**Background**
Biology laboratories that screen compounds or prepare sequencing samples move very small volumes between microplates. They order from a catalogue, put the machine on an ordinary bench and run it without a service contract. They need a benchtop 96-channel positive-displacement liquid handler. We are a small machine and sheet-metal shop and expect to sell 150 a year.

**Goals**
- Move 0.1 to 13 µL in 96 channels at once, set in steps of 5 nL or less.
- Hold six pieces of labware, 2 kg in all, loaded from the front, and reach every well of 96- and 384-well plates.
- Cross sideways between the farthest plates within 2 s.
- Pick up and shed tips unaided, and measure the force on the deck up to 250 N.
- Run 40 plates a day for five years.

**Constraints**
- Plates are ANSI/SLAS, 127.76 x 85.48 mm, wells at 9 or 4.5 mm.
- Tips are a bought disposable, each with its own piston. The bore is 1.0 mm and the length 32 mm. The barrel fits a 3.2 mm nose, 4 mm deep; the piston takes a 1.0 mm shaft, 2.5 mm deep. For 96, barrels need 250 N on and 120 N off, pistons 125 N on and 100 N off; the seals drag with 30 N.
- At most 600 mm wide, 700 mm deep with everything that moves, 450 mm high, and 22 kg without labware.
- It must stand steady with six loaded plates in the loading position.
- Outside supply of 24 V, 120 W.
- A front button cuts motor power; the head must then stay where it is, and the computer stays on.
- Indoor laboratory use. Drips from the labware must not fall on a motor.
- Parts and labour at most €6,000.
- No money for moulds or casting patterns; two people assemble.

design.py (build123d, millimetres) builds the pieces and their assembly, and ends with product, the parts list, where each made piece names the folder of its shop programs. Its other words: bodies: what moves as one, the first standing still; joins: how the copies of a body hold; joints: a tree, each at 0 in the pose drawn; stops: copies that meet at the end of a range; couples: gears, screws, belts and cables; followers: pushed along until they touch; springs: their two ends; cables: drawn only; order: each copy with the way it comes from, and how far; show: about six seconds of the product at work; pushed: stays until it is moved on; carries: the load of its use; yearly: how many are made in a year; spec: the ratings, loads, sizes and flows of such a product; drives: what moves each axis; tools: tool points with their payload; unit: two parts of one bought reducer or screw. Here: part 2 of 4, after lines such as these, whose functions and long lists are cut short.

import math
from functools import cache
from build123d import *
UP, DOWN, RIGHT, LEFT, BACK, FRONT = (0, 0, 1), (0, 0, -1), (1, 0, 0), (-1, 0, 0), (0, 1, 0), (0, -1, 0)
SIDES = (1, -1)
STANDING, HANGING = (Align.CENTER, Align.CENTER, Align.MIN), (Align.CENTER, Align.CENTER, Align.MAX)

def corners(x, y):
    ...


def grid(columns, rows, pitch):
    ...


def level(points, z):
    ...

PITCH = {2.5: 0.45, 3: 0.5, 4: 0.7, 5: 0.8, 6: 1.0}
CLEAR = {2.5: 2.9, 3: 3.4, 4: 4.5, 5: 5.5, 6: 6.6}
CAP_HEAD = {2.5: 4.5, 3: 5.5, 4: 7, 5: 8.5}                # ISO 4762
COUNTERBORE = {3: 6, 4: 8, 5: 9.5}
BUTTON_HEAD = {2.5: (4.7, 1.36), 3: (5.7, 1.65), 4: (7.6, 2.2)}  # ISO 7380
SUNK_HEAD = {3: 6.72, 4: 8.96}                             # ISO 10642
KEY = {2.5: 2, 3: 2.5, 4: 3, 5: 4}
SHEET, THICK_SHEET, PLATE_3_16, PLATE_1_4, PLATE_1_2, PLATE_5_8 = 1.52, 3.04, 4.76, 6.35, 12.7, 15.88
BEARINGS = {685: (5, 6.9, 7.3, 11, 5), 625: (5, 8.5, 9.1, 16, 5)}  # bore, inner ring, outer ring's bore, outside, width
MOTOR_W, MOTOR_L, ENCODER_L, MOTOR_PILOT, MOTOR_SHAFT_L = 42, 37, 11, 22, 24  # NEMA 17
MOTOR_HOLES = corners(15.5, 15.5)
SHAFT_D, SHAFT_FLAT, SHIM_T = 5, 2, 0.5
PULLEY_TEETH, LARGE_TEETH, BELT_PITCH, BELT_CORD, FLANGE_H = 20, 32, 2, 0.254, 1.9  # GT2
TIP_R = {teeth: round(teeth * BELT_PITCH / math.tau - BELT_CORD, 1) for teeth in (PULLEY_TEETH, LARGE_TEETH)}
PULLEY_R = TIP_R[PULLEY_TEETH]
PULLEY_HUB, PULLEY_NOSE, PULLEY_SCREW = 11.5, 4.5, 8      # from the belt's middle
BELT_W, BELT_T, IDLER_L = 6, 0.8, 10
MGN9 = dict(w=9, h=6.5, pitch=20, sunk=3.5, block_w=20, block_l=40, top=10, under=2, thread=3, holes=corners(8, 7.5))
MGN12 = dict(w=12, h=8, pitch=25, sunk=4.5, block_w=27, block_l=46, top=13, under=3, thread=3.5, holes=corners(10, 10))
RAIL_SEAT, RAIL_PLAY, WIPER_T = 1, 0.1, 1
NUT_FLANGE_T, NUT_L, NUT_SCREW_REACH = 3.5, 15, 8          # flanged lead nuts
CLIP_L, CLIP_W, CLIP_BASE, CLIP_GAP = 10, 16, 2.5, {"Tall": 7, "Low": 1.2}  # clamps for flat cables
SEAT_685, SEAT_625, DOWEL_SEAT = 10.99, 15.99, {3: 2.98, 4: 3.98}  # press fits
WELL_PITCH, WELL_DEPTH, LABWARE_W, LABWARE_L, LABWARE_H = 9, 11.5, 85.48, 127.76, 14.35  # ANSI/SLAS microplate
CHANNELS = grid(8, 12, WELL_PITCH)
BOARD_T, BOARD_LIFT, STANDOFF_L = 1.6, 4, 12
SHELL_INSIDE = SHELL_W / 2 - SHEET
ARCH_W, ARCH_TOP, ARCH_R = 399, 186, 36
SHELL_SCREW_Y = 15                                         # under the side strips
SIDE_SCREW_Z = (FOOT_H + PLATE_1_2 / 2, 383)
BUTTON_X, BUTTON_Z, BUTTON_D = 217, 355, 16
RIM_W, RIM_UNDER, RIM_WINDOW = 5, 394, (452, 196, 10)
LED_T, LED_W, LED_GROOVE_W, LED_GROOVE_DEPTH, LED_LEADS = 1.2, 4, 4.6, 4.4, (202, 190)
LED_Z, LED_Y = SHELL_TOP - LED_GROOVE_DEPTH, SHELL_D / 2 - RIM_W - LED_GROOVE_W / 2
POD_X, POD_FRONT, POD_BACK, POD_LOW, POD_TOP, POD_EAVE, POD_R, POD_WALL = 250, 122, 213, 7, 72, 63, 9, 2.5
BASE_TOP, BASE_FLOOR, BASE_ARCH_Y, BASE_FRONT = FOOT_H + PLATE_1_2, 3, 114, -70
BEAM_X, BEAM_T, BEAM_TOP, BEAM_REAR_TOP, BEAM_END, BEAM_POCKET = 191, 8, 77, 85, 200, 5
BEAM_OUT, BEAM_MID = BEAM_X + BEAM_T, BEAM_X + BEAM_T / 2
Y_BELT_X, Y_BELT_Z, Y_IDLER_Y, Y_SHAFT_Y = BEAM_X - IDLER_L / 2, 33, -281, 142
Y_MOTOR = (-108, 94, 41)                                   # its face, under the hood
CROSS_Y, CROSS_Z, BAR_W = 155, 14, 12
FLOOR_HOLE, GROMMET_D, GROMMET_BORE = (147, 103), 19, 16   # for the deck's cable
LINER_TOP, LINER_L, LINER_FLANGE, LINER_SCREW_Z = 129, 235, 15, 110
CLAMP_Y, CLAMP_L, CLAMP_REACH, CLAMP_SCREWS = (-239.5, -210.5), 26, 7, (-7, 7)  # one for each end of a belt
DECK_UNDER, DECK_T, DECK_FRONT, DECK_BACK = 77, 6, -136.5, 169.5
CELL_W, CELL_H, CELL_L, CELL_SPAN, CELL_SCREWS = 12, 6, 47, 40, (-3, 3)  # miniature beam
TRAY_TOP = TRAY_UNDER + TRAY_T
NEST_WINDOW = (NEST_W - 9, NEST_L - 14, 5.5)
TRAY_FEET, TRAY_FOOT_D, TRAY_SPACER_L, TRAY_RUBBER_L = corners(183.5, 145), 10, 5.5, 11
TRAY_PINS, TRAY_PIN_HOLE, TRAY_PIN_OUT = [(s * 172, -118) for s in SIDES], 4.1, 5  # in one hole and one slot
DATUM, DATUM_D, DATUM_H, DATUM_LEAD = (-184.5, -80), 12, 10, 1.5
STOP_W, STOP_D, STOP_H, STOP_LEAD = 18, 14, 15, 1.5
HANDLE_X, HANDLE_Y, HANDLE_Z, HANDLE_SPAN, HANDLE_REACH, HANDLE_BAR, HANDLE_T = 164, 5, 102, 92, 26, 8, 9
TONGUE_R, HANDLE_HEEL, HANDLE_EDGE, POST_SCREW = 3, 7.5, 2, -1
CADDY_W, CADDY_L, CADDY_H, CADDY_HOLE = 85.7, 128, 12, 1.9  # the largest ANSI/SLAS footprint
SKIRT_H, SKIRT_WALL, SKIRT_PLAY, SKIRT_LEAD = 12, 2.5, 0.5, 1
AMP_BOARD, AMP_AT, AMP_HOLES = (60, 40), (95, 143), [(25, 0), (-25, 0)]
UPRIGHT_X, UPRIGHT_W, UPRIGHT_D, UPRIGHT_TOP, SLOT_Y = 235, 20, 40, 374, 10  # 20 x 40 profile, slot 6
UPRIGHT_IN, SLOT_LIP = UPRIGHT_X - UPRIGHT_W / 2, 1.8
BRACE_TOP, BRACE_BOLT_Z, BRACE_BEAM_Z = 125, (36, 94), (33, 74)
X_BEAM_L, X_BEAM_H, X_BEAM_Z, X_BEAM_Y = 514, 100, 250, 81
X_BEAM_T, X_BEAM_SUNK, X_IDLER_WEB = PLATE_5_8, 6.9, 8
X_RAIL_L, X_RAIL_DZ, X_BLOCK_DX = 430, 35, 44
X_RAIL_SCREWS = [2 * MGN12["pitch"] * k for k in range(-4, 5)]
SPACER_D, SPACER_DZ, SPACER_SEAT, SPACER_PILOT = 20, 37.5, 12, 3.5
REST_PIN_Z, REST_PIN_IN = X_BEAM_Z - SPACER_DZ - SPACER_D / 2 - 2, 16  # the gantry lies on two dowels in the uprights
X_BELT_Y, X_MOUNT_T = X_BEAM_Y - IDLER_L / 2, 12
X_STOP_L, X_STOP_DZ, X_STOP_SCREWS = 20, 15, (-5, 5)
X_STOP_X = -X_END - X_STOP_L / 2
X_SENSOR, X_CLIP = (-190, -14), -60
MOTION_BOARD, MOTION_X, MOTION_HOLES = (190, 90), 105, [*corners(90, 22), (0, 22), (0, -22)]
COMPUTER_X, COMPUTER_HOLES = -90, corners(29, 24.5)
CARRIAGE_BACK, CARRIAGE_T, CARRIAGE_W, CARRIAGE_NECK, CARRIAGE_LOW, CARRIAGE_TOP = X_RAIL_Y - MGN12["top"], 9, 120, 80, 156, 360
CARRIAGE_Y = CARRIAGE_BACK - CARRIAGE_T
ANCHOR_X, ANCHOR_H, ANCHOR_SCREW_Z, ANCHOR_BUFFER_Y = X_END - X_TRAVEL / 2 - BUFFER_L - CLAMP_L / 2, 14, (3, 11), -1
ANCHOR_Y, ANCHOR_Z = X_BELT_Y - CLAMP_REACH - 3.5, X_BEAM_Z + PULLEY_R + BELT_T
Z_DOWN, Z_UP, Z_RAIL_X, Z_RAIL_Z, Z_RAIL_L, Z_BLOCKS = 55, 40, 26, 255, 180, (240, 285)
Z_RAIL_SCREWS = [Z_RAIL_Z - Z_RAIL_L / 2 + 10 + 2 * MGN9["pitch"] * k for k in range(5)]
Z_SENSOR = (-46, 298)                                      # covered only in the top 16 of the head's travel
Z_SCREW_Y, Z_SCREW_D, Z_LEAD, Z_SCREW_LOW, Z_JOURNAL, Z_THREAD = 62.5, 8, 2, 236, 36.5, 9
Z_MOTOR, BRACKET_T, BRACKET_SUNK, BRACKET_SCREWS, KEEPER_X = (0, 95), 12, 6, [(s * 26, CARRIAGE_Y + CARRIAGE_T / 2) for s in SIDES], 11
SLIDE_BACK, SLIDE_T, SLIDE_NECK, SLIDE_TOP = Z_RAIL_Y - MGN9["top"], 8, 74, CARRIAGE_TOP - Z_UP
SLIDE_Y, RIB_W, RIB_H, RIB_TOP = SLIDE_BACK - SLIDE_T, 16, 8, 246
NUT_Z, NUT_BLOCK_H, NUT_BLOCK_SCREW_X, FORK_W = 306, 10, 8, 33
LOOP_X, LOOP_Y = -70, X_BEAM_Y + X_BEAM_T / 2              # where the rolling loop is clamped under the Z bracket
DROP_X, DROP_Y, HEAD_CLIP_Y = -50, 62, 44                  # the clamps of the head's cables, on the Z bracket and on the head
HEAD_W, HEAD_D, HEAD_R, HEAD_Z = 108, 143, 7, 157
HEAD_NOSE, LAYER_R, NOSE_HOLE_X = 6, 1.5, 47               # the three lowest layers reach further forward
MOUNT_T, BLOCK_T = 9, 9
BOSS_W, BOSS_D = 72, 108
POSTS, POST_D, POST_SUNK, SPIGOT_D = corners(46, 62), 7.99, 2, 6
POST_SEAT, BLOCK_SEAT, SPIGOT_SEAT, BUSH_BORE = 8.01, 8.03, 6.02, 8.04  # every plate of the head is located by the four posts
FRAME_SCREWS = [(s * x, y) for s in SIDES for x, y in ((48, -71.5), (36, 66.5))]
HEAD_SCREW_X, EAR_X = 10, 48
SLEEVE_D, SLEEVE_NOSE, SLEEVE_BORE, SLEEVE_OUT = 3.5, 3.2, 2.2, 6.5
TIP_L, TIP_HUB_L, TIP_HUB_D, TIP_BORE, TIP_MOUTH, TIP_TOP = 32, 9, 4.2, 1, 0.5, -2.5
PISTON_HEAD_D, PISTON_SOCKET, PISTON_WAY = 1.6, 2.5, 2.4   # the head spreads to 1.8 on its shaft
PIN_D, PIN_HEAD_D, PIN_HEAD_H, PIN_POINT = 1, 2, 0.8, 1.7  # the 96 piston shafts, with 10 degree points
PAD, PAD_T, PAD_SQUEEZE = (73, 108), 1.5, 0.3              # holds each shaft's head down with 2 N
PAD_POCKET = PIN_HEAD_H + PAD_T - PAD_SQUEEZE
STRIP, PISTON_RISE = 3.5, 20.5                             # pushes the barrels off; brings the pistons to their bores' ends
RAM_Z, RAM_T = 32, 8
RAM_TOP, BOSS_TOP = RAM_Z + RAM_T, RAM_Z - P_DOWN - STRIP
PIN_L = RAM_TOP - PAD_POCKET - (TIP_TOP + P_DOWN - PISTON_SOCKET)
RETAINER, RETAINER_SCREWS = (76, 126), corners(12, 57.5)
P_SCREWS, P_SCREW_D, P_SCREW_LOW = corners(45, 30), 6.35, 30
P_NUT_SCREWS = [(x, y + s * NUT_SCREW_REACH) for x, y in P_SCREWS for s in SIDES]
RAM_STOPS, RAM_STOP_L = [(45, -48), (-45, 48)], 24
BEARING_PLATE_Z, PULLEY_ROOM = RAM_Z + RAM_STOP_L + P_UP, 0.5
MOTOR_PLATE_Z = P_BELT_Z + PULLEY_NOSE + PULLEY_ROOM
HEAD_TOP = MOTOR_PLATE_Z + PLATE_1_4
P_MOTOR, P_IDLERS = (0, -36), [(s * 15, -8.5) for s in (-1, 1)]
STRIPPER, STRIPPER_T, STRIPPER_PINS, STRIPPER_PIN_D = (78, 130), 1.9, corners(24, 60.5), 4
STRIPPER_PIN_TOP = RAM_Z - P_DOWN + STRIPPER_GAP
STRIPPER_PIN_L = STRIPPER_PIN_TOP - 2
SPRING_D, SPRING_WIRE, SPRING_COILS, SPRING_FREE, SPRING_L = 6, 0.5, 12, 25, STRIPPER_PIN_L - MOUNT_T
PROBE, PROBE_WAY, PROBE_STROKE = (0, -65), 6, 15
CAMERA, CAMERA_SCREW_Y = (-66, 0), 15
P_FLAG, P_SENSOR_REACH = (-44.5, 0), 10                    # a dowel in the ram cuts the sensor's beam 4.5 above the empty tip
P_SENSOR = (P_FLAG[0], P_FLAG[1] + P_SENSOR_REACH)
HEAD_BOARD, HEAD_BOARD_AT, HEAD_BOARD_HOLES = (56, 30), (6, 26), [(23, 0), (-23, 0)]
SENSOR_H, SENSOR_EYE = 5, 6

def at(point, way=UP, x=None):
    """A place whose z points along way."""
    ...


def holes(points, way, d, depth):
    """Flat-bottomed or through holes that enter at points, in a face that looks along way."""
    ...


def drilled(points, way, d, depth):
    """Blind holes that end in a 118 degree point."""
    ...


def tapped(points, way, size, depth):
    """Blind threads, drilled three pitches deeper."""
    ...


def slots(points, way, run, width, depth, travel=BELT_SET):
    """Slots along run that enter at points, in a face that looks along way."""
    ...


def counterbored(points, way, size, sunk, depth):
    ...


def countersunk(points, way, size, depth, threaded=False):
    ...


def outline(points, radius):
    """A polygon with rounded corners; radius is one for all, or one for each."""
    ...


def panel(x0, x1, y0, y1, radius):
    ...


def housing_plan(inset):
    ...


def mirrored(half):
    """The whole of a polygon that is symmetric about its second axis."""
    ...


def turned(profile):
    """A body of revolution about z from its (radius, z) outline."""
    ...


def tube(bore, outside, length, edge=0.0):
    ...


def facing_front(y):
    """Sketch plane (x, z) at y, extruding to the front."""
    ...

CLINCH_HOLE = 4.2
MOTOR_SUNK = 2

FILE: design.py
def make_handle_post(hand):
    """About the pivot. The floor of its recess stops the handle flat, the wall stops it upright."""
    low, half = TRAY_TOP - HANDLE_Z, HANDLE_BAR / 2
    with BuildPart() as part:
        with BuildSketch(Plane.XZ):
            add(panel(-6, 5, low, 4, [0, 0, 4, 2]))
        extrude(amount=half, both=True)
        with BuildSketch(Plane.XZ):
            add(panel(-TONGUE_R, 12, -TONGUE_R, 12, [2.1, 0, 0, 0]))
        extrude(amount=-hand * half, mode=Mode.SUBTRACT)
        holes([(0, -half, 0)], FRONT, DOWEL_SEAT[3], HANDLE_BAR)
        tapped([(POST_SCREW, 0, low)], DOWN, 3, 4.8)
    return part.part


def make_tray_stop():
    with BuildPart() as part:
        with BuildSketch():
            RectangleRounded(STOP_W, STOP_D, 2.5)
        extrude(amount=STOP_H)
        chamfer(part.edges().group_by(Axis.Z)[-1], STOP_LEAD)
        tapped([(0, 0, 0)], DOWN, 3, 7)
    return part.part


def make_datum_post():
    r, bore = DATUM_D / 2, CLEAR[3] / 2
    return turned([(bore, 0), (r, 0), (r, DATUM_H - DATUM_LEAD), (r - DATUM_LEAD, DATUM_H), (bore, DATUM_H)])


TRAY_PIN_L, TRAY_PIN_R, TRAY_PIN_NOSE = DECK_T + TRAY_PIN_OUT, DOWEL_SEAT[4] / 2 + 0.015, 3
TRAY_PIN_PROFILE = [(0, 0), (TRAY_PIN_R - 0.3, 0), (TRAY_PIN_R, 0.3), (TRAY_PIN_R, TRAY_PIN_L - TRAY_PIN_NOSE), (0.3, TRAY_PIN_L), (0, TRAY_PIN_L)]


def make_locating_pin():
    """Pressed into the deck plate."""
    return turned(TRAY_PIN_PROFILE)


def make_foot_spacer():
    return tube(CLEAR[4], TRAY_FOOT_D, TRAY_SPACER_L)


def make_tip_caddy():
    """Holds up to 384 tips by their hubs; on a bench it stands on its skirt, with their ends clear."""
    w, d, r = NEST_WINDOW[0] - 2 * SKIRT_PLAY, NEST_WINDOW[1] - 2 * SKIRT_PLAY, NEST_WINDOW[2] - SKIRT_PLAY
    with BuildPart() as part:
        with BuildSketch():
            RectangleRounded(CADDY_W, CADDY_L, 3.2)
        extrude(amount=CADDY_H)
        with BuildSketch():
            RectangleRounded(w, d, r)
        extrude(amount=-SKIRT_H)
        chamfer(part.edges().group_by(Axis.Z)[0], SKIRT_LEAD)
        with BuildSketch():
            RectangleRounded(w - 2 * SKIRT_WALL, d - 2 * SKIRT_WALL, 3.4)
        extrude(amount=-SKIRT_H, mode=Mode.SUBTRACT)
        holes(level(grid(16, 24, WELL_PITCH / 2), CADDY_H), UP, CADDY_HOLE, CADDY_H)
    return part.part


# ---------------------------------------------------------------- gantry and X axis
def slot_outline():
    """A slot of the profile: its mouth is at the origin and looks along -y."""
    half = [(3.1, -1), (3.1, SLOT_LIP), (5.5, SLOT_LIP), (5.5, 3.3), (2.8, 6.1)]
    return outline(mirrored(half), 0)


def upright_section():
    with BuildSketch() as sketch:
        RectangleRounded(UPRIGHT_W, UPRIGHT_D, 1.5)
        places = [Location((s * UPRIGHT_W / 2, e * SLOT_Y), s * 90) for s in SIDES for e in SIDES] + [Location((0, e * UPRIGHT_D / 2), 90 + e * 90) for e in SIDES]
        add([place * slot_outline() for place in places], mode=Mode.SUBTRACT)
        add(outline(mirrored([(2.6, -6.1), (6, -2.7), (8.2, -2.7), (8.2, 2.7), (6, 2.7), (2.6, 6.1)]), 0), mode=Mode.SUBTRACT)
        with Locations(*[(0, e * SLOT_Y) for e in SIDES]):
            Circle((5 - PITCH[5]) / 2, mode=Mode.SUBTRACT)
    return sketch.sketch


UPRIGHT_L, UPRIGHT_THREAD = UPRIGHT_TOP - BASE_TOP, 15


def make_upright():
    section = upright_section()
    with BuildPart() as part:
        extrude(section, amount=UPRIGHT_L)
        holes([(0, e * SLOT_Y, UPRIGHT_L) for e in SIDES], UP, 5, UPRIGHT_THREAD)
        holes([(0, e * SLOT_Y, 0) for e in SIDES], DOWN, 5, UPRIGHT_THREAD)
        holes([(0, UPRIGHT_D / 2, REST_PIN_Z - BASE_TOP)], BACK, DOWEL_SEAT[4], REST_PIN_IN)
    return part.part


def make_brace():
    """Ties the upright to the side beam and carries the liner; x runs from the beam outward."""
    thick, step = UPRIGHT_IN - BEAM_OUT, ARCH_W / 2 + SHEET - BEAM_OUT
    with BuildPart() as part:
        with BuildSketch(Plane.YZ):
            add(panel(-UPRIGHT_D / 2, UPRIGHT_D / 2, BASE_TOP, BRACE_TOP, 2))
            add(panel(-15, 15, 44, 67, 6), mode=Mode.SUBTRACT)
        extrude(amount=thick)
        with Locations((0, 0, BEAM_REAR_TOP - 1)):
            Box(2 * step, UPRIGHT_D, BRACE_TOP, align=STANDING, mode=Mode.SUBTRACT)
        counterbored([(0, e * SLOT_Y, z) for e in SIDES for z in BRACE_BOLT_Z], LEFT, 5, thick - 5, thick)
        tapped([(0, 0, z) for z in BRACE_BEAM_Z], LEFT, 4, 9.5)
        tapped([(step, e * SLOT_Y, LINER_SCREW_Z) for e in SIDES], LEFT, 4, 8)
    return part.part


CAP_H = RIM_UNDER - UPRIGHT_TOP


def make_upright_cap():
    """Takes the screws of the top, the shells and the side strip."""
    out = SHELL_INSIDE - UPRIGHT_X
    with BuildPart() as part:
        with BuildSketch():
            add(panel(-UPRIGHT_W / 2, out, -UPRIGHT_D / 2, UPRIGHT_D / 2, 2))
        extrude(amount=CAP_H)
        counterbored([(0, e * SLOT_Y, CAP_H) for e in SIDES], UP, 5, CAP_H - 7, CAP_H)
        tapped([(0, 0, CAP_H)], UP, 4, 12.5)
        tapped([(out, y, SIDE_SCREW_Z[1] - UPRIGHT_TOP) for y in (-SHELL_SCREW_Y, 0, SHELL_SCREW_Y)], RIGHT, 3, 7.5)
    return part.part


SPACER_L, SPACER_PILOT_R = X_BEAM_Y - UPRIGHT_D / 2, SPACER_SEAT / 2 + 0.015
SPACER_PROFILE = [(CLEAR[5] / 2, SPACER_L + SPACER_PILOT), (SPACER_PILOT_R - 0.3, SPACER_L + SPACER_PILOT), (SPACER_PILOT_R, SPACER_L + SPACER_PILOT - 0.8), (SPACER_PILOT_R, SPACER_L),
                  (SPACER_D / 2 - 0.3, SPACER_L), (SPACER_D / 2, SPACER_L - 0.3), (SPACER_D / 2, 0), (CLEAR[5] / 2, 0)]


def make_gantry_spacer():
    """Faced to length, which sets the head's pitch."""
    return turned(SPACER_PROFILE)


def make_x_beam():
    """About the middle of its front face. The idler slides in a slot to tension the belt, from behind."""
    rail, back = MGN12["w"] / 2 + RAIL_PLAY / 2, X_BEAM_T
    with BuildPart() as part:
        with BuildSketch(Plane.XZ):
            RectangleRounded(X_BEAM_L, X_BEAM_H, 4)
            with GridLocations(72, 1, 5, 1):
                RectangleRounded(64, 34, 8, mode=Mode.SUBTRACT)
        extrude(amount=-back)
        with BuildSketch(Plane.XZ):
            add([panel(-X_RAIL_L / 2 - 6, X_RAIL_L / 2 + 6, s * X_RAIL_DZ - rail, s * X_RAIL_DZ + rail, 5) for s in SIDES])
        extrude(amount=-RAIL_SEAT, mode=Mode.SUBTRACT)
        in_front = [(x, s * X_RAIL_DZ) for x in X_RAIL_SCREWS for s in SIDES] + [(X_STOP_X + x, X_STOP_DZ) for x in X_STOP_SCREWS] + [X_SENSOR]
        holes([(x, 0, z) for x, z in in_front], FRONT, 3, back)
        holes([(MOTION_X + x, back, z) for x, z in MOTION_HOLES], BACK, 3, back)
        tapped([(X_CLIP, back / 2, X_BEAM_H / 2)], UP, 3, 7)
        holes([(COMPUTER_X + x, 0, z) for x, z in COMPUTER_HOLES], FRONT, 2.5, back)
        for width, depth in ((CLEAR[4], back), (10, back - X_IDLER_WEB)):
            slots([(-UPRIGHT_X, back, 0)], BACK, RIGHT, width, depth)
        holes([(UPRIGHT_X, 0, 0)], FRONT, 20, back)
        counterbored([(UPRIGHT_X + x, back, z) for x, z in MOTOR_HOLES], BACK, 3, X_BEAM_SUNK, back)
        counterbored([(x, back, z) for x, z in corners(UPRIGHT_X, SPACER_DZ)], BACK, 5, X_BEAM_SUNK, back)
        holes([(x, 0, z) for x, z in corners(UPRIGHT_X, SPACER_DZ)], FRONT, SPACER_SEAT, SPACER_PILOT + 0.5)
    return part.part


def make_x_motor_mount():
    """Stands the motor off the beam, open toward the belt; about the motor's face."""
    with BuildPart() as part:
        with BuildSketch(Plane.XZ):
            RectangleRounded(MOTOR_W, MOTOR_W, 4)
            Circle(MOTOR_PILOT / 2 + 0.05, mode=Mode.SUBTRACT)
            Rectangle(MOTOR_W, 17, align=(Align.MAX, Align.CENTER), mode=Mode.SUBTRACT)
        extrude(amount=-X_MOUNT_T)
        holes([(x, 0, z) for x, z in MOTOR_HOLES], FRONT, CLEAR[3], X_MOUNT_T)
    return part.part


def make_x_stop():
    with BuildPart() as part:
        Box(X_STOP_L, BAR_W, BAR_W)
        holes([(x, -BAR_W / 2, 0) for x in X_STOP_SCREWS], FRONT, CLEAR[3], BAR_W)
    return part.part


# ---------------------------------------------------------------- carriage and Z axis
X_BLOCK_SCREWS = [(x + u, X_BEAM_Z + z + v) for x, z in corners(X_BLOCK_DX, X_RAIL_DZ) for u, v in MGN12["holes"]]
Z_BLOCK_SCREWS = [(s * Z_RAIL_X + v, z + u) for s in SIDES for z in Z_BLOCKS for u, v in MGN9["holes"]]


def make_carriage():
    """y runs back from its front face. The Z screw hangs in its fork, whose ledges stop the nut block."""
    wide, neck, low, high = CARRIAGE_W / 2, CARRIAGE_NECK / 2, X_BEAM_Z - X_BEAM_H / 2 - 2, X_BEAM_Z + X_BEAM_H / 2 + 2
    fork, ledge = FORK_W / 2, NUT_Z - NUT_BLOCK_H - Z_DOWN
    half = [(17, 170), (17, CARRIAGE_LOW), (neck, CARRIAGE_LOW), (neck, low), (wide, low), (wide, high), (neck, high), (neck, CARRIAGE_TOP),
            (fork, CARRIAGE_TOP), (fork, ledge), (6.5, ledge), (6.5, Z_SCREW_LOW - 5)]
    radii, rail = [6, 2, 2, 6, 4, 4, 6, 2, 0, 3.5, 0, 3.5], MGN9["w"] / 2 + RAIL_PLAY / 2
    with BuildPart() as part:
        with BuildSketch(Plane.XZ):
            add(outline(mirrored(half), radii + radii[::-1]))
        extrude(amount=-CARRIAGE_T)
        with BuildSketch(Plane.XZ):
            add([panel(s * Z_RAIL_X - rail, s * Z_RAIL_X + rail, Z_RAIL_Z - Z_RAIL_L / 2 - 4, Z_RAIL_Z + Z_RAIL_L / 2 + 4, 3.5) for s in SIDES])
        extrude(amount=-RAIL_SEAT, mode=Mode.SUBTRACT)
        with BuildSketch(facing_front(CARRIAGE_T)):
            add([panel(s * (ANCHOR_X - CLAMP_L / 2 - 3.5), s * (wide + 10), ANCHOR_Z - 11, ANCHOR_Z + ANCHOR_H + 0.2, 3.5) for s in SIDES])
        extrude(amount=CARRIAGE_BACK - ANCHOR_Y, mode=Mode.SUBTRACT)
        counterbored([(x, 0, z) for x, z in X_BLOCK_SCREWS], FRONT, 3, 4, CARRIAGE_T)
        holes([(x, 0, z) for x, z in [(s * Z_RAIL_X, z) for s in SIDES for z in Z_RAIL_SCREWS] + [Z_SENSOR]], FRONT, 3, CARRIAGE_T)
        countersunk([(s * ANCHOR_X, 0, ANCHOR_Z + z) for s in SIDES for z in ANCHOR_SCREW_Z], FRONT, 3, CARRIAGE_T)
        tapped([(x, y - CARRIAGE_Y, CARRIAGE_TOP) for x, y in BRACKET_SCREWS], UP, 4, 9.5)
    return part.part


def make_belt_anchor():
    """Holds one end of the X belt and a buffer; about the middle of the belt's back."""
    front = ANCHOR_Y - X_BELT_Y
    with BuildPart() as part:
        with BuildSketch():
            add(panel(-CLAMP_L / 2, CLAMP_L / 2, front, 3.5, 1))
        extrude(amount=ANCHOR_H)
        holes([(u, -CLAMP_REACH, 0) for u in CLAMP_SCREWS], DOWN, 3, ANCHOR_H)
        tapped([(0, front, z) for z in ANCHOR_SCREW_Z], FRONT, 3, 7.5)
        for s in SIDES:
            tapped([(s * CLAMP_L / 2, ANCHOR_BUFFER_Y, ANCHOR_H / 2)], (s, 0, 0), 3, 7)
    return part.part


BRACKET_CLIPS = [(LOOP_X, LOOP_Y), (DROP_X, DROP_Y)]


def make_z_bracket():
    """Holds the Z screw's paired bearings, the cables' clamps, and the Z motor, in slots and on a step that brings it close to its belt. It stops the slide at the top."""
    (x, y), edge, side, arm = Z_MOTOR, MOTOR_W / 2, BRACKET_SCREWS[0][0] + 8, 6
    plan = [(DROP_X - arm, DROP_Y - arm), (DROP_X + arm, DROP_Y - arm), (-side, SLIDE_Y), (side, SLIDE_Y), (side, y - edge + 4), (x + edge, y), (x + edge, y + edge + 1),
            (x - edge, y + edge + 1), (x - edge, LOOP_Y + arm), (LOOP_X - arm, LOOP_Y + arm), (LOOP_X - arm, LOOP_Y - arm), (DROP_X - arm, LOOP_Y - arm)]
    with BuildPart() as part:
        with BuildSketch():
            add(outline(plan, [4, 7, 4, 4, 4, 7, 2, 2, 7, 4, 4, 7]))
        extrude(amount=BRACKET_T)
        with BuildSketch():
            add(panel(x - edge - 9, 2 * side, y - edge - 1.5, y + 2 * edge, 7))
        extrude(amount=BRACKET_SUNK, mode=Mode.SUBTRACT)
        holes([(0, Z_SCREW_Y, 0)], DOWN, SEAT_625, 2 * BEARINGS[625][4])
        holes([(0, Z_SCREW_Y, 0)], DOWN, 13, BRACKET_T)
        slots([(x, y, 0)], DOWN, BACK, MOTOR_PILOT + 0.1, BRACKET_T)
        holes(level([(s * KEEPER_X, Z_SCREW_Y) for s in SIDES] + BRACKET_CLIPS, 0), DOWN, 3, BRACKET_T)
        for width, depth in ((CLEAR[3], BRACKET_T), (COUNTERBORE[3], MOTOR_SUNK)):
            slots([(x + u, y + v, BRACKET_T) for u, v in MOTOR_HOLES], UP, BACK, width, depth)
        counterbored(level(BRACKET_SCREWS, BRACKET_T), UP, 4, 4.2, BRACKET_T)
    return part.part


def make_bearing_keeper():
    """Closes the Z bearings' seat from below; the head's weight hangs on it."""
    with BuildPart() as part:
        with BuildSketch():
            RectangleRounded(FORK_W - 2, 19, 3)
        extrude(amount=-THICK_SHEET)
        holes([(0, 0, 0)], UP, 12, THICK_SHEET)
        holes([(s * KEEPER_X, 0, 0) for s in SIDES], UP, CLEAR[3], THICK_SHEET)
    return part.part


BEARING_SPACER, BEARING_SPACER_L = (5.1, 8), BRACKET_T - 2 * BEARINGS[625][4]


def make_bearing_spacer():
    return tube(*BEARING_SPACER, BEARING_SPACER_L)


def make_z_slide():
    """y runs back from its front face. The head's motor plate hangs on its shoulders, and two ribs carry the moment of seating tips to the ball blocks."""
    shoulder = HEAD_Z + MOTOR_PLATE_Z
    half = [(HEAD_W / 2, HEAD_Z), (HEAD_W / 2, shoulder), (SLIDE_NECK / 2, shoulder), (SLIDE_NECK / 2, SLIDE_TOP)]
    with BuildPart() as part:
        with BuildSketch(Plane.XZ):
            add(outline(mirrored(half), [3, 0, 3.5, 3, 3, 3.5, 0, 3]))
            add(panel(-10, 10, 230, 286, 8), mode=Mode.SUBTRACT)
        extrude(amount=-SLIDE_T)
        with BuildSketch(facing_front(SLIDE_T)):
            add(panel(HEAD_W / 2 - RIB_W, HEAD_W / 2, HEAD_Z, RIB_TOP, [0, 3, 0, 3]))
            add(panel(-HEAD_W / 2, RIB_W - HEAD_W / 2, HEAD_Z, RIB_TOP, [3, 0, 3, 0]))
        extrude(amount=-RIB_H)
        counterbored([(x, 0, z) for x, z in Z_BLOCK_SCREWS], FRONT, 3, 4.5, SLIDE_T)
        counterbored([(s * NUT_BLOCK_SCREW_X, 0, NUT_Z - NUT_BLOCK_H / 2) for s in SIDES], FRONT, 3, 3, SLIDE_T)
        countersunk([(s * HEAD_SCREW_X, SLIDE_T, HEAD_Z + MOUNT_T / 2) for s in SIDES], BACK, 3, SLIDE_T)
        tapped([(s * EAR_X, SLIDE_T / 2, shoulder) for s in SIDES], UP, 4, 11)
    return part.part


def make_nut_block():
    """About the Z screw, hanging from the nut's flange."""
    front = SLIDE_BACK - Z_SCREW_Y
    with BuildPart() as part:
        with BuildSketch():
            add(panel(-12.5, 12.5, front, 8, 1))
        extrude(amount=-NUT_BLOCK_H)
        holes([(0, 0, 0)], UP, 10.2, NUT_BLOCK_H)
        holes([(s * NUT_SCREW_REACH, 0, 0) for s in SIDES], UP, 3, NUT_BLOCK_H)
        tapped([(s * NUT_BLOCK_SCREW_X, front, -NUT_BLOCK_H / 2) for s in SIDES], FRONT, 3, 6)
    return part.part


# ---------------------------------------------------------------- head
def layer(inset, radius):
    return panel(inset - HEAD_W / 2, HEAD_W / 2 - inset, inset - HEAD_D / 2 - HEAD_NOSE, HEAD_D / 2 - inset, radius)


def make_mount_plate():
    with BuildPart() as part:
        with BuildSketch():
            add(layer(0, LAYER_R))
        extrude(amount=MOUNT_T)
        holes(level(CHANNELS, 0), DOWN, SLEEVE_D, MOUNT_T)
        holes(level(STRIPPER_PINS, 0), DOWN, STRIPPER_PIN_D, MOUNT_T)
        holes([(*PROBE, 0)], DOWN, PROBE_WAY, MOUNT_T)
        counterbored(level(POSTS, 0), DOWN, 4, 4.2, MOUNT_T)
        holes(level(POSTS, MOUNT_T), UP, POST_SEAT, POST_SUNK)
        holes(level(FRAME_SCREWS, MOUNT_T), UP, 3, MOUNT_T)
        tapped([(s * HEAD_SCREW_X, HEAD_D / 2, MOUNT_T / 2) for s in SIDES], BACK, 3, 9)
        drilled([(s * NOSE_HOLE_X, -HEAD_D / 2 - HEAD_NOSE, MOUNT_T / 2) for s in SIDES], FRONT, 2.5, 2.5)
    return part.part


PISTON_EDGE = 0.1
PISTON_WAY_L = TIP_TOP + PISTON_RISE - MOUNT_T - ((PISTON_WAY - PISTON_HEAD_D) / 2 + PISTON_EDGE) / math.tan(math.radians(59))


def make_guide_block():
    """The pistons' heads rise in its bores; the bores' ends strip them off the shafts. Its boss stops the ram."""
    high = BOSS_TOP - MOUNT_T
    with BuildPart() as part:
        with BuildSketch():
            add(layer(0.5, HEAD_R))
        extrude(amount=BLOCK_T)
        with BuildSketch():
            RectangleRounded(BOSS_W, BOSS_D, 4)
        extrude(amount=high)
        drilled(level(CHANNELS, 0), DOWN, PISTON_WAY, PISTON_WAY_L)
        holes(level(CHANNELS, high), UP, PIN_D + 0.2, high - PISTON_WAY_L)
        holes(level(POSTS, 0), DOWN, BLOCK_SEAT, BLOCK_T)
        holes(level(FRAME_SCREWS, 0), DOWN, CLEAR[3], BLOCK_T)
        holes(level([*STRIPPER_PINS, PROBE], 0), DOWN, CLEAR[6], BLOCK_T)
    return part.part


def make_frame_plate():
    with BuildPart() as part:
        with BuildSketch():
            add(layer(0, LAYER_R))
            RectangleRounded(BOSS_W + 0.6, BOSS_D + 0.6, 4, mode=Mode.SUBTRACT)
        extrude(amount=THICK_SHEET)
        holes(level(POSTS, 0), DOWN, 8.4, THICK_SHEET)
        holes(level(FRAME_SCREWS, 0), DOWN, CLEAR[3], THICK_SHEET)
        holes(level([*STRIPPER_PINS, PROBE], 0), DOWN, CLEAR[6], THICK_SHEET)
    return part.part


SLEEVE_LEAD = 0.15
SLEEVE_PROFILE = [(SLEEVE_BORE / 2 + SLEEVE_LEAD, -SLEEVE_OUT), (SLEEVE_NOSE / 2 - 0.2, -SLEEVE_OUT), (SLEEVE_NOSE / 2, 0.8 - SLEEVE_OUT), (SLEEVE_NOSE / 2, 0),
                  (SLEEVE_D / 2 + 0.015, 1), (SLEEVE_D / 2 + 0.015, MOUNT_T), (SLEEVE_BORE / 2, MOUNT_T), (SLEEVE_BORE / 2, SLEEVE_LEAD - SLEEVE_OUT)]


def make_sleeve():
    """Pressed into the mount plate; a tip is pushed onto its nose."""
    return turned(SLEEVE_PROFILE)


PIN_PROFILE = [(0, -PIN_L), (0.2, -PIN_L), (PIN_D / 2, PIN_POINT - PIN_L), (PIN_D / 2, 0), (PIN_HEAD_D / 2, 0), (PIN_HEAD_D / 2, PIN_HEAD_H), (0, PIN_HEAD_H)]


def make_piston_shaft():
    return turned(PIN_PROFILE)


POST_Z, POST_THREAD, POST_EDGE = MOUNT_T - POST_SUNK, 12, 0.3
POST_SHOULDER, POST_L = BEARING_PLATE_Z - POST_Z, HEAD_TOP - 1 - POST_Z

def make_head_post():
    """Stands in a bored seat of the mount plate, locates the guide block and guides the ram; its spigot locates the two plates above."""
    with BuildPart() as part:
        Cylinder(POST_D / 2, POST_SHOULDER, align=STANDING)
        Cylinder(SPIGOT_D / 2, POST_L, align=STANDING)
        ends = part.edges().filter_by(GeomType.CIRCLE).group_by(Axis.Z)
        chamfer([*ends[0], ends[1].sort_by(SortBy.RADIUS)[-1], *ends[-1]], POST_EDGE)
        tapped([(0, 0, 0)], DOWN, 4, POST_THREAD)
        tapped([(0, 0, POST_L)], UP, 4, POST_THREAD)
    return part.part


PLATE_SPACER, PLATE_SPACER_L = (6.2, 9.5), MOTOR_PLATE_Z - BEARING_PLATE_Z - PLATE_1_4


def make_plate_spacer():
    return tube(*PLATE_SPACER, PLATE_SPACER_L)


BUSH_D, BUSH_SEAT = 10, 9.97


def make_ram_plate():
    with BuildPart() as part:
        with BuildSketch():
            RectangleRounded(HEAD_W, HEAD_D - 3, HEAD_R)
        extrude(amount=RAM_T)
        holes(level(CHANNELS, RAM_T), UP, PIN_D + 0.1, RAM_T)
        with BuildSketch(Plane.XY.offset(RAM_T)):
            RectangleRounded(*PAD, 3.4)
        extrude(amount=-PAD_POCKET, mode=Mode.SUBTRACT)
        holes(level([*RAM_STOPS, P_FLAG], RAM_T), UP, DOWEL_SEAT[4], RAM_T)
        holes(level(POSTS, RAM_T), UP, BUSH_SEAT, RAM_T)
        holes(level(P_SCREWS, RAM_T), UP, 7, RAM_T)
        holes(level(P_NUT_SCREWS + RETAINER_SCREWS, RAM_T), UP, 3, RAM_T)
        holes([(*PROBE, RAM_T)], UP, PROBE_WAY, RAM_T)
    return part.part


def make_shaft_pad():
    """Squeezed between the retainer and the 96 heads, so that no shaft has end play."""
    with BuildPart() as part:
        with BuildSketch():
            RectangleRounded(PAD[0] - 1, PAD[1] - 1, 3)
        extrude(amount=PAD_T)
    return part.part


def make_shaft_retainer():
    with BuildPart() as part:
        with BuildSketch():
            RectangleRounded(*RETAINER, 6)
            with Locations(PROBE):
                Circle(PROBE_WAY, mode=Mode.SUBTRACT)
        extrude(amount=PLATE_3_16)
        countersunk(level(RETAINER_SCREWS, PLATE_3_16), UP, 3, PLATE_3_16)
    return part.part


CAMERA_SCREWS = [(CAMERA[0], CAMERA[1] + s * CAMERA_SCREW_Y) for s in SIDES]


def make_bearing_plate():
    """Its bearings go in from below, so that their shoulders take the ram's thrust. With an ear for the camera."""
    x, y, ear = HEAD_W / 2, HEAD_D / 2 - 1.5, CAMERA_SCREW_Y + 6
    with BuildPart() as part:
        with BuildSketch():
            add(outline([(x, -y), (x, y), (-x, y), (-x, ear), (CAMERA[0] - 11, ear), (CAMERA[0] - 11, -ear), (-x, -ear), (-x, -y)], HEAD_R))
            add(panel(-32, 32, -54, 36, 10), mode=Mode.SUBTRACT)
        extrude(amount=PLATE_1_4)
        holes(level(P_SCREWS, 0), DOWN, SEAT_685, BEARINGS[685][4])
        holes(level(P_SCREWS, PLATE_1_4), UP, 9, PLATE_1_4)
        holes(level(POSTS, PLATE_1_4), UP, SPIGOT_SEAT, PLATE_1_4)
        holes(level([P_SENSOR, *CAMERA_SCREWS], PLATE_1_4), UP, 3, PLATE_1_4)
        holes(level([PROBE, P_FLAG], PLATE_1_4), UP, PROBE_WAY, PLATE_1_4)
        holes([(*CAMERA, PLATE_1_4)], UP, 13, PLATE_1_4)
    return part.part


HEAD_BOARD_SCREWS = [(HEAD_BOARD_AT[0] + x, HEAD_BOARD_AT[1] + y) for x, y in HEAD_BOARD_HOLES]
HEAD_CLIP_SCREW = (DROP_X, HEAD_CLIP_Y)
P_MOTOR_SCREWS = [(P_MOTOR[0] + u, P_MOTOR[1] + v) for u, v in MOTOR_HOLES]


def make_motor_plate():
    """Its two ears hang on the Z slide. Its bearings go in from above and take the ram's pull, and its idlers slide to tension the belt."""
    x, y = HEAD_W / 2, HEAD_D / 2
    half = [(x, -y), (x, y + SLIDE_T), (EAR_X - 6, y + SLIDE_T), (EAR_X - 6, y - 4.5)]
    with BuildPart() as part:
        with BuildSketch():
            add(outline(mirrored(half), [HEAD_R, 2, 2, 3.5, 3.5, 2, 2, HEAD_R]))
            add(panel(-26, 26, 48, 63, 6), mode=Mode.SUBTRACT)
        extrude(amount=PLATE_1_4)
        holes(level(P_SCREWS, PLATE_1_4), UP, SEAT_685, BEARINGS[685][4])
        holes(level(P_SCREWS, 0), DOWN, 9, PLATE_1_4)
        holes(level(POSTS, 0), DOWN, SPIGOT_SEAT, PLATE_1_4)
        holes([(s * EAR_X, y + SLIDE_T / 2, 0) for s in SIDES], DOWN, CLEAR[4], PLATE_1_4)
        holes([(*PROBE, 0)], DOWN, 6, PLATE_1_4)
        holes([(*P_MOTOR, 0)], DOWN, MOTOR_PILOT + 0.1, PLATE_1_4)
        counterbored(level(P_MOTOR_SCREWS, 0), DOWN, 3, MOTOR_SUNK, PLATE_1_4)
        slots(level(P_IDLERS, 0), DOWN, BACK, 4.2, PLATE_1_4)
        holes(level([*HEAD_BOARD_SCREWS, HEAD_CLIP_SCREW], 0), DOWN, 3, PLATE_1_4)
    return part.part


def make_stripper_plate():
    with BuildPart() as part:
        with BuildSketch():
            RectangleRounded(*STRIPPER, 5)
            with Locations(PROBE):
                Circle(6, mode=Mode.SUBTRACT)
        extrude(amount=-STRIPPER_T)
        holes(level(CHANNELS, 0), UP, SLEEVE_NOSE + 0.3, STRIPPER_T)
        holes(level(STRIPPER_PINS, 0), UP, CLEAR[2.5], STRIPPER_T)
    return part.part


STRIPPER_THREAD = 5.5
STRIPPER_PIN_PROFILE = [(0, 0), (STRIPPER_PIN_D / 2 - 0.33, 0), (STRIPPER_PIN_D / 2 - 0.03, 0.3), (STRIPPER_PIN_D / 2 - 0.03, STRIPPER_PIN_L),
                        (3.5, STRIPPER_PIN_L), (3.5, STRIPPER_PIN_TOP), (0, STRIPPER_PIN_TOP)]


def make_stripper_pin():
    blank = turned(STRIPPER_PIN_PROFILE)
    with BuildPart() as part:
        add(blank)
        tapped([(0, 0, 0)], DOWN, 2.5, STRIPPER_THREAD)
    return part.part


def make_stripper_spring():
    return tube(SPRING_D - 2 * SPRING_WIRE, SPRING_D, SPRING_L)


# ---------------------------------------------------------------- boards
def bare_board(size, mounting, hole=3.2):
    with BuildPart() as part:
        with BuildSketch():
            RectangleRounded(*size, 2)
        extrude(amount=BOARD_T)
        holes(level(mounting, 0), DOWN, hole, BOARD_T)
    return part.part


def make_motion_board():
    return bare_board(MOTION_BOARD, MOTION_HOLES)


def make_head_board():
    return bare_board(HEAD_BOARD, HEAD_BOARD_HOLES)


def make_force_board():
    return bare_board(AMP_BOARD, AMP_HOLES)


# ---------------------------------------------------------------- bought parts
def socket(z, key, depth):
    with BuildSketch(Plane.XY.offset(z), mode=Mode.PRIVATE) as sketch:
        RegularPolygon(key / 2, 6, major_radius=False)
    extrude(sketch.sketch, amount=-depth, mode=Mode.SUBTRACT)


def make_cap_screw(d, length):
    with BuildPart() as part:
        Cylinder(d / 2, length, align=HANGING)
        Cylinder(CAP_HEAD[d] / 2, d, align=STANDING)
        chamfer(part.edges().group_by(Axis.Z)[-1] + part.edges().group_by(Axis.Z)[0], d / 10)
        socket(d, KEY[d], d * 0.55)
    return part.part


def make_button_screw(d, length):
    head, high = BUTTON_HEAD[d]
    with BuildPart() as part:
        with BuildSketch(Plane.XZ):
            with BuildLine():
                Polyline((0.45 * d, high), (0, high), (0, -length), (d / 2, -length), (d / 2, 0), (head / 2, 0), (head / 2, 0.25))
                RadiusArc((head / 2, 0.25), (0.45 * d, high), -head * 0.55)
            make_face()
        revolve(axis=Axis.Z)
        socket(high, KEY[d] - 0.5, high * 0.65)
    return part.part


def make_sunk_screw(d, length):
    head = SUNK_HEAD[d] / 2
    blank = turned([(0, 0), (0, -length), (d / 2, -length), (d / 2, d / 2 - head), (head, 0)])
    with BuildPart() as part:
        add(blank)
        socket(0, KEY[d] - 0.5, d * 0.4)
    return part.part


SET_SCREW_L = 5


def make_set_screw():
    with BuildPart() as part:
        Cylinder(1.5, SET_SCREW_L, align=HANGING)
        chamfer(part.edges().group_by(Axis.Z)[0], 0.35)
        socket(0, 1.5, 2)
    return part.part


def make_nut(d, flats, high):
    with BuildPart() as part:
        with BuildSketch():
            RegularPolygon(flats / 2, 6, major_radius=False)
            Circle(d / 2, mode=Mode.SUBTRACT)
        extrude(amount=high)
    return part.part


def make_clinch_nut():
    return turned([(1.5, -0.9), (CLINCH_HOLE / 2, -0.9), (CLINCH_HOLE / 2, 0), (3.15, 0), (3.15, 1.5), (1.5, 1.5)])


def make_insert():
    return turned([(1.5, -4), (2, -4), (2, 0), (1.5, 0)])


def make_dowel(d, length):
    return tube(0, d, length, d / 10)


SLOT_NUT_T = 3.3


def make_slot_nut():
    """For slot 6; it bears on the lips with z = 0. The sprung ball that keeps it where it is put is left out"""
    with BuildPart() as part:
        with BuildSketch(Plane.XZ):
            add(outline(mirrored([(5, 0), (5, -1.5), (3.3, -SLOT_NUT_T)]), 0))
        extrude(amount=5, both=True)
        holes([(0, 0, 0)], UP, 5, SLOT_NUT_T)
    return part.part


def make_inner_ring(size):
    bore, inner, _, _, width = BEARINGS[size]
    return tube(bore, inner, width)


def make_outer_ring(size):
    """With its two shields, which lie below its faces."""
    _, _, bore, outside, width = BEARINGS[size]
    ring = tube(bore, outside, width, 0.3)
    with BuildPart() as part:
        add(ring)
        for z, way in ((0, DOWN), (width, UP)):
            holes([(0, 0, z)], way, 0.87 * outside, 0.15)
    return part.part


def make_rail(size, length):
    """Along x, on z = 0."""
    count = round(length / size["pitch"])
    with BuildPart() as part:
        Box(length, size["w"], size["h"], align=STANDING)
        with Locations(*[at((0, s * size["w"] / 2, size["h"] - 2), RIGHT) for s in SIDES]):
            Cylinder(0.7, length, mode=Mode.SUBTRACT)
        points = level(grid(count, 1, size["pitch"]), size["h"])
        holes(points, UP, 3.5, size["h"])
        holes(points, UP, 6, size["sunk"])
    return part.part


def block_body(size, length, shrink):
    with BuildPart() as part:
        with BuildSketch(Plane.YZ):
            add(panel(shrink - size["block_w"] / 2, size["block_w"] / 2 - shrink, size["under"], size["top"] - shrink, 0.5))
            Rectangle(size["w"] + 0.06, 2 * size["h"] + 0.06, mode=Mode.SUBTRACT)
        extrude(amount=length / 2, both=True)
    return part.part


def make_ball_block(size):
    body = block_body(size, size["block_l"] - 2 * WIPER_T, 0)
    with BuildPart() as part:
        add(body)
        holes(level(size["holes"], size["top"]), UP, 3, size["thread"])
    return part.part


def make_wiper(size):
    return block_body(size, WIPER_T, 0.2)


MOTOR_THREAD, MOTOR_SOCKET = 4.5, (MOTOR_W / 2, 0, -MOTOR_L - ENCODER_L / 2)


def make_motor():
    """Stepper with its encoder behind it; the socket looks along x."""
    with BuildPart() as part:
        with BuildSketch() as sketch:
            Rectangle(MOTOR_W, MOTOR_W)
            chamfer(sketch.vertices(), 4)
        extrude(amount=-MOTOR_L)
        with BuildSketch(Plane.XY.offset(-MOTOR_L)):
            RectangleRounded(32, 32, 8)
        extrude(amount=-ENCODER_L)
        with Locations(MOTOR_SOCKET):
            Box(8, 18, 6, align=(Align.MAX, Align.CENTER, Align.CENTER))
        Cylinder(MOTOR_PILOT / 2, 1.8, align=STANDING)
        holes([(0, 0, 1.8)], UP, SHAFT_D + 0.06, MOTOR_L)
        holes(level(MOTOR_HOLES, 0), UP, 3, MOTOR_THREAD)
    return part.part


def flat_on(z0, z1):
    with Locations((SHAFT_FLAT, 0, z0)):
        Box(1, SHAFT_D, z1 - z0, align=(Align.MIN, Align.CENTER, Align.MIN), mode=Mode.SUBTRACT)


def make_motor_shaft():
    with BuildPart() as part:
        with Locations((0, 0, MOTOR_SHAFT_L)):
            Cylinder(SHAFT_D / 2, MOTOR_SHAFT_L + 30, align=HANGING)
        flat_on(4, MOTOR_SHAFT_L)
    return part.part


def wheel_profile(bore, teeth=PULLEY_TEETH):
    half, r = BELT_W / 2 + 0.5, TIP_R[teeth]
    flange = r + FLANGE_H
    return [(flange, -half - 1), (flange, -half), (r, -half), (r, half), (flange, half), (flange, half + 1), (bore / 2, half + 1)]


def belt_grooves(teeth=PULLEY_TEETH):
    with PolarLocations(TIP_R[teeth] - 0.15, teeth):
        Cylinder(0.6, BELT_W + 1, mode=Mode.SUBTRACT)


def make_pulley(teeth):
    """About the belt's middle, hub down, set screw along x."""
    blank = turned([(SHAFT_D / 2, -PULLEY_HUB), (7.5, -PULLEY_HUB), (7.5, -PULLEY_NOSE), *wheel_profile(SHAFT_D, teeth)])
    with BuildPart() as part:
        add(blank)
        belt_grooves(teeth)
        holes([(7.5, 0, -PULLEY_SCREW)], RIGHT, 3, 7.5)
    return part.part


def make_idler(toothed):
    blank = turned([(3.53, -4.5), *wheel_profile(7.06)])
    with BuildPart() as part:
        add(blank)
        if toothed:
            belt_grooves()
    return part.part


def make_idler_core():
    return turned([(2.1, -IDLER_L / 2), (3.5, -IDLER_L / 2), (3.5, IDLER_L / 2), (2.1, IDLER_L / 2)])


def belt_line(wheels, grow):
    """The belt's line round wheels (x, y, radius), counter-clockwise; one with a negative radius presses on its back."""
    circles = [(Vector(x, y), (r if r > 0 else r - BELT_T) + grow) for x, y, r in wheels]
    pairs = list(zip(circles, circles[1:] + circles[:1]))
    leave = [math.atan2((b - a).Y, (b - a).X) - math.acos((ra - rb) / (b - a).length) for (a, ra), (b, rb) in pairs]
    on = lambda centre, r, angle: centre + Vector(math.cos(angle), math.sin(angle)) * r
    edges = []
    for k, ((a, ra), (b, rb)) in enumerate(pairs):
        wrap = (leave[k] - leave[k - 1]) % math.tau - (math.tau if ra < 0 else 0)
        edges += [Edge.make_three_point_arc(*[on(a, ra, leave[k - 1] + wrap * t) for t in (0, 0.5, 1)]), Edge.make_line(on(a, ra, leave[k]), on(b, rb, leave[k]))]
    return Wire(edges)


def make_belt(wheels):
    with BuildPart() as part:
        extrude(Face(belt_line(wheels, BELT_T), [belt_line(wheels, 0)]), amount=BELT_W / 2, both=True)
    return part.part


Y_BELT = [(Y_IDLER_Y, Y_BELT_Z, PULLEY_R), (Y_SHAFT_Y, Y_BELT_Z, PULLEY_R)]
Y_STAGE_BELT = [(*Y_MOTOR[1:], PULLEY_R), (Y_SHAFT_Y, Y_BELT_Z, PULLEY_R)]
X_BELT = [(-UPRIGHT_X, 0, PULLEY_R), (UPRIGHT_X, 0, PULLEY_R)]
Z_BELT = [(0, Z_SCREW_Y, TIP_R[LARGE_TEETH]), (*Z_MOTOR, PULLEY_R)]
P_BELT = [*[(*p, PULLEY_R) for p in P_SCREWS[:3]], (*P_IDLERS[0], -PULLEY_R), (*P_MOTOR, PULLEY_R), (*P_IDLERS[1], -PULLEY_R), (*P_SCREWS[3], PULLEY_R)]


def make_lead_screw(d, length, journal, flat):
    """About the shoulder under its journal; flat is where the pulley's set screw bears."""
    with BuildPart() as part:
        Cylinder(d / 2, length, align=HANGING)
        Cylinder(SHAFT_D / 2, journal, align=STANDING)
        flat_on(flat - 2.5, flat + 2.5)
    return part.part


def make_lead_nut(d):
    """Anti-backlash nut, about the underside of its flange; its screws lie along x."""
    with BuildPart() as part:
        with BuildSketch():
            Circle(11)
            Rectangle(22, 10.5, mode=Mode.INTERSECT)
        extrude(amount=NUT_FLANGE_T)
        Cylinder(5, NUT_L - NUT_FLANGE_T, align=HANGING)
        holes([(0, 0, NUT_FLANGE_T)], UP, d + 0.06, NUT_L)
        holes([(s * NUT_SCREW_REACH, 0, NUT_FLANGE_T) for s in SIDES], UP, 3.5, NUT_FLANGE_T)
    return part.part


def make_stud_rubber(d, high, stud, length):
    """A rubber foot, buffer or sleeved stop pin on z = 0, with its stud pointing down."""
    return turned([(0, -length), (stud / 2, -length), (stud / 2, 0), (d / 2, 0), (d / 2, high - 0.5), (d / 2 - 0.5, high), (0, high)])


def make_tray_foot():
    r = TRAY_FOOT_D / 2
    return turned([(0, -TRAY_RUBBER_L), (r - 0.6, -TRAY_RUBBER_L), (r, 0.6 - TRAY_RUBBER_L), (r, 0), (2, 0), (2, -7.5), (0, -7.5)])


def make_load_cell():
    """Bending beam along y, on z = 0, about the holes in its fixed end."""
    with BuildPart() as part:
        with Locations((0, CELL_SPAN / 2, 0)):
            Box(CELL_W, CELL_L, CELL_H, align=STANDING)
        slots([(CELL_W / 2, CELL_SPAN / 2, CELL_H / 2)], RIGHT, BACK, 3, CELL_W, 18)
        holes([(x, 0, CELL_H) for x in CELL_SCREWS], UP, 3.2, CELL_H)
        holes([(x, CELL_SPAN, CELL_H) for x in CELL_SCREWS], UP, 3, CELL_H)
    return part.part


def make_flat_clamp(gap):
    """On z = 0; flat cables run along y, over its screw, and its lid snaps shut on them."""
    high = CLIP_BASE + gap + 1
    with BuildPart() as part:
        Box(CLIP_W, CLIP_L, high, align=STANDING)
        with Locations((0, 0, CLIP_BASE)):
            Box(CLIP_W - 2.5, CLIP_L, gap, align=STANDING, mode=Mode.SUBTRACT)
        holes([(0, 0, high)], UP, 7, 1)
        countersunk([(0, 0, CLIP_BASE)], UP, 3, CLIP_BASE)
    return part.part


def make_slot_sensor():
    """About its screw; its beam crosses the slot, which opens along x."""
    with BuildPart() as part:
        with BuildSketch():
            add(panel(-4, P_SENSOR_REACH + 4, -6, 6, 1))
            add(panel(P_SENSOR_REACH - 4, P_SENSOR_REACH + 5, -2.5, 2.5, 0), mode=Mode.SUBTRACT)
        extrude(amount=SENSOR_H)
        holes([(0, 0, SENSOR_H)], UP, 3.2, SENSOR_H)
    return part.part


def make_home_sensor():
    """About its screw; the eye lies along x and the lead leaves the other way."""
    with BuildPart() as part:
        with BuildSketch():
            add(panel(-5, SENSOR_EYE + 3, -3.5, 3.5, 1))
        extrude(amount=SENSOR_H)
        holes([(0, 0, SENSOR_H)], UP, 3.2, SENSOR_H)
        holes([(SENSOR_EYE, 0, SENSOR_H)], UP, 3, 0.5)
    return part.part


CAMERA_H, CAMERA_FLANGE = 18, 2


def make_camera():
    with BuildPart() as part:
        with BuildSketch():
            RectangleRounded(20, 2 * CAMERA_SCREW_Y + 8, 2)
        extrude(amount=CAMERA_FLANGE)
        Box(20, 20, CAMERA_H, align=STANDING)
        Cylinder(6, 12, align=HANGING)
        holes([(0, s * CAMERA_SCREW_Y, CAMERA_FLANGE) for s in SIDES], UP, 3.2, CAMERA_FLANGE)
    return part.part


PROBE_L, PLUNGER_TOP, PLUNGER_L, STYLUS_BALL = 45, 33, 10, -HEAD_TOP - 1


def make_touch_probe():
    """About the face that it is screwed onto. Its solenoid puts the stylus out, and a spring draws it back."""
    floor = PLUNGER_TOP - PLUNGER_L - PROBE_STROKE
    return turned([(1.05, -6), (3, -6), (3, 0), (6, 0), (6, PROBE_L), (0, PROBE_L), (0, PLUNGER_TOP), (4, PLUNGER_TOP), (4, floor), (1.05, floor)])


def make_probe_stylus():
    """Drawn in, its ball is level with the stripper plate; put out, it leads the sleeves by 10.5."""
    low, neck = PLUNGER_TOP - PLUNGER_L, STYLUS_BALL + 20
    stem = turned([(0, STYLUS_BALL), (0.7, STYLUS_BALL), (0.7, neck), (1, neck + 2), (1, low), (3.9, low), (3.9, PLUNGER_TOP), (0, PLUNGER_TOP)])
    with BuildPart() as part:
        add(stem)
        with Locations((0, 0, STYLUS_BALL)):
            Sphere(1)
    return part.part


def make_button():
    r = BUTTON_D / 2
    return turned([(0, -24), (r - 1, -24), (r - 1, -14), (r, -14), (r, 0), (r + 1, 0), (r + 1, 0.8), (r, 1.5), (6.5, 1.5), (6.5, 1), (5.5, 1), (5.5, 1.5), (0, 1.5)])


def make_jack():
    return turned([(0, -13), (3.25, -13), (3.25, -8), (4, -8), (4, 0), (5, 0), (5, 2), (2.9, 2), (2.9, -7), (1, -7), (1, 1), (0, 1)])


def snap_barbs(half):
    """Two wedges that catch behind the pod's wall."""
    with BuildSketch(Plane.XZ, mode=Mode.PRIVATE) as sketch:
        add(outline(mirrored([(half + 0.4, -POD_WALL), (half, -POD_WALL - 4)]), 0))
    extrude(sketch.sketch, amount=3, both=True)


def make_grommet():
    r, bore = GROMMET_D / 2, GROMMET_BORE / 2
    return turned([(bore, -1), (r + 1, -1), (r + 1, 0), (r, 0), (r, SHEET), (r + 1, SHEET), (r + 1, SHEET + 1), (bore, SHEET + 1)])


def make_rocker():
    with BuildPart() as part:
        Box(21, 15, 2, align=STANDING)
        Box(19, 12.7, 11, align=HANGING)
        snap_barbs(9.5)
        with BuildSketch(Plane.XZ):
            add(outline([(-8, 2), (8, 2), (8, 5), (0, 3), (-8, 2.5)], 0))
        extrude(amount=5, both=True)
        with Locations((-3.5, 0, -11), (3.5, 0, -11)):
            Box(0.8, 4.8, 6, align=HANGING)
    return part.part


def make_network_socket():
    with BuildPart() as part:
        Box(18, 19.5, 1.5, align=STANDING)
        Box(15, 16.5, 30, align=HANGING)
        snap_barbs(7.5)
        with Locations((0, 0, 1.5)):
            Box(11.9, 8.5, 14, align=HANGING, mode=Mode.SUBTRACT)
    return part.part


def make_computer():
    """Single-board computer, about the middle of its holes."""
    with BuildPart() as part:
        with BuildSketch():
            add(panel(-32.5, 52.5, -28, 28, 3))
        extrude(amount=BOARD_T)
        for x, y, w, d, h in ((44, 18, 21, 16, 13.5), (45.5, -1, 17, 13, 15), (45.5, -19, 17, 13, 15), (0, 24.5, 50, 5, 8.5), (-3, 4, 15, 15, 6), (-20, -25, 9, 7, 3.2)):
            with Locations((x, y, BOARD_T)):
                Box(w, d, h, align=STANDING)
        holes(level(COMPUTER_HOLES, 0), DOWN, 2.7, BOARD_T)
    return part.part


def make_led_strip():
    """Stuck by its back to the inner wall of the rim's groove."""
    with BuildPart() as part:
        with BuildSketch():
            add(housing_plan(RIM_W + LED_GROOVE_W - LED_T))
            add(housing_plan(RIM_W + LED_GROOVE_W), mode=Mode.SUBTRACT)
            with Locations((sum(LED_LEADS) / 2, LED_Y)):
                Rectangle(6, 6, mode=Mode.SUBTRACT)
        extrude(amount=LED_W)
    return part.part


def make_microplate(wells):
    """ANSI/SLAS microplate with 96 round or 384 square wells."""
    with BuildPart() as part:
        with BuildSketch():
            RectangleRounded(LABWARE_W, LABWARE_L, 3.2)
        extrude(amount=2.4)
        with BuildSketch() as sketch:
            Rectangle(LABWARE_W - 3, LABWARE_L - 3)
            chamfer(sketch.vertices().group_by(Axis.Y)[0].sort_by(Axis.X)[-1], 5)
        extrude(amount=LABWARE_H)
        with Locations(*level(CHANNELS if wells == 96 else grid(16, 24, WELL_PITCH / 2), LABWARE_H)):
            if wells == 96:
                Cylinder(3.45, WELL_DEPTH, align=HANGING, mode=Mode.SUBTRACT)
            else:
                Box(3.6, 3.6, WELL_DEPTH, align=HANGING, mode=Mode.SUBTRACT)
    return part.part


TIP_CONE, TIP_GRIP, PISTON_GRIP = 2.5, 0.05, 0.08


def slit(body, width, depth):
    """Parts a socket into two springy jaws."""
    with BuildPart() as part:
        add(body)
        Box(2 * TIP_HUB_D, width, depth, align=HANGING, mode=Mode.SUBTRACT)
    return part.part


def make_tip():
    """Disposable barrel, about its top: two jaws that hold on to the sleeve with 1.2 N, then the capillary."""
    socket_l, end, r, nose = SLEEVE_OUT + TIP_TOP, -TIP_L, TIP_BORE / 2, SLEEVE_NOSE / 2
    socket = [(nose + 0.3, 0), (nose - TIP_GRIP, -0.4), (nose - TIP_GRIP, -0.7), (nose + 0.01, -1), (nose + 0.01, -socket_l)]
    bore = [(r + 0.2, -socket_l), (r, -socket_l - 0.6), (r, end + TIP_CONE), (TIP_MOUTH / 2, end + 0.5), (TIP_MOUTH / 2, end)]
    outside = [(0.45, end), (0.75, end + TIP_CONE), (0.9, -TIP_HUB_L), (1.8, -TIP_HUB_L), (TIP_HUB_D / 2, -1), (TIP_HUB_D / 2, 0)]
    return slit(turned(socket + bore + outside), 0.3, socket_l - 0.4)


def make_tip_piston():
    """Disposable piston, about its top, which is level with the barrel's when it is right down: a sealing land, and two jaws that hold the shaft with 1 N."""
    r, end, head, shaft = TIP_BORE / 2, -TIP_L, PISTON_HEAD_D / 2, PIN_D / 2
    land = [(r - 0.01, end + TIP_CONE), (r + 0.005, end + TIP_CONE + 0.1), (r + 0.005, end + TIP_CONE + 0.4), (r - 0.05, end + TIP_CONE + 0.6)]
    socket = [(shaft + 0.1, 0), (shaft - PISTON_GRIP, -0.3), (shaft - PISTON_GRIP, -0.5), (shaft + 0.03, -0.7), (shaft + 0.03, -PISTON_SOCKET), (0, -PISTON_SOCKET)]
    return slit(turned([(0, end), (TIP_MOUTH / 2 - 0.01, end), (TIP_MOUTH / 2 - 0.01, end + 0.5), *land, (r - 0.05, -4), (head, -4),
                        (head, -PISTON_EDGE), (head - PISTON_EDGE, 0), *socket]), 0.2, PISTON_SOCKET - 0.2)
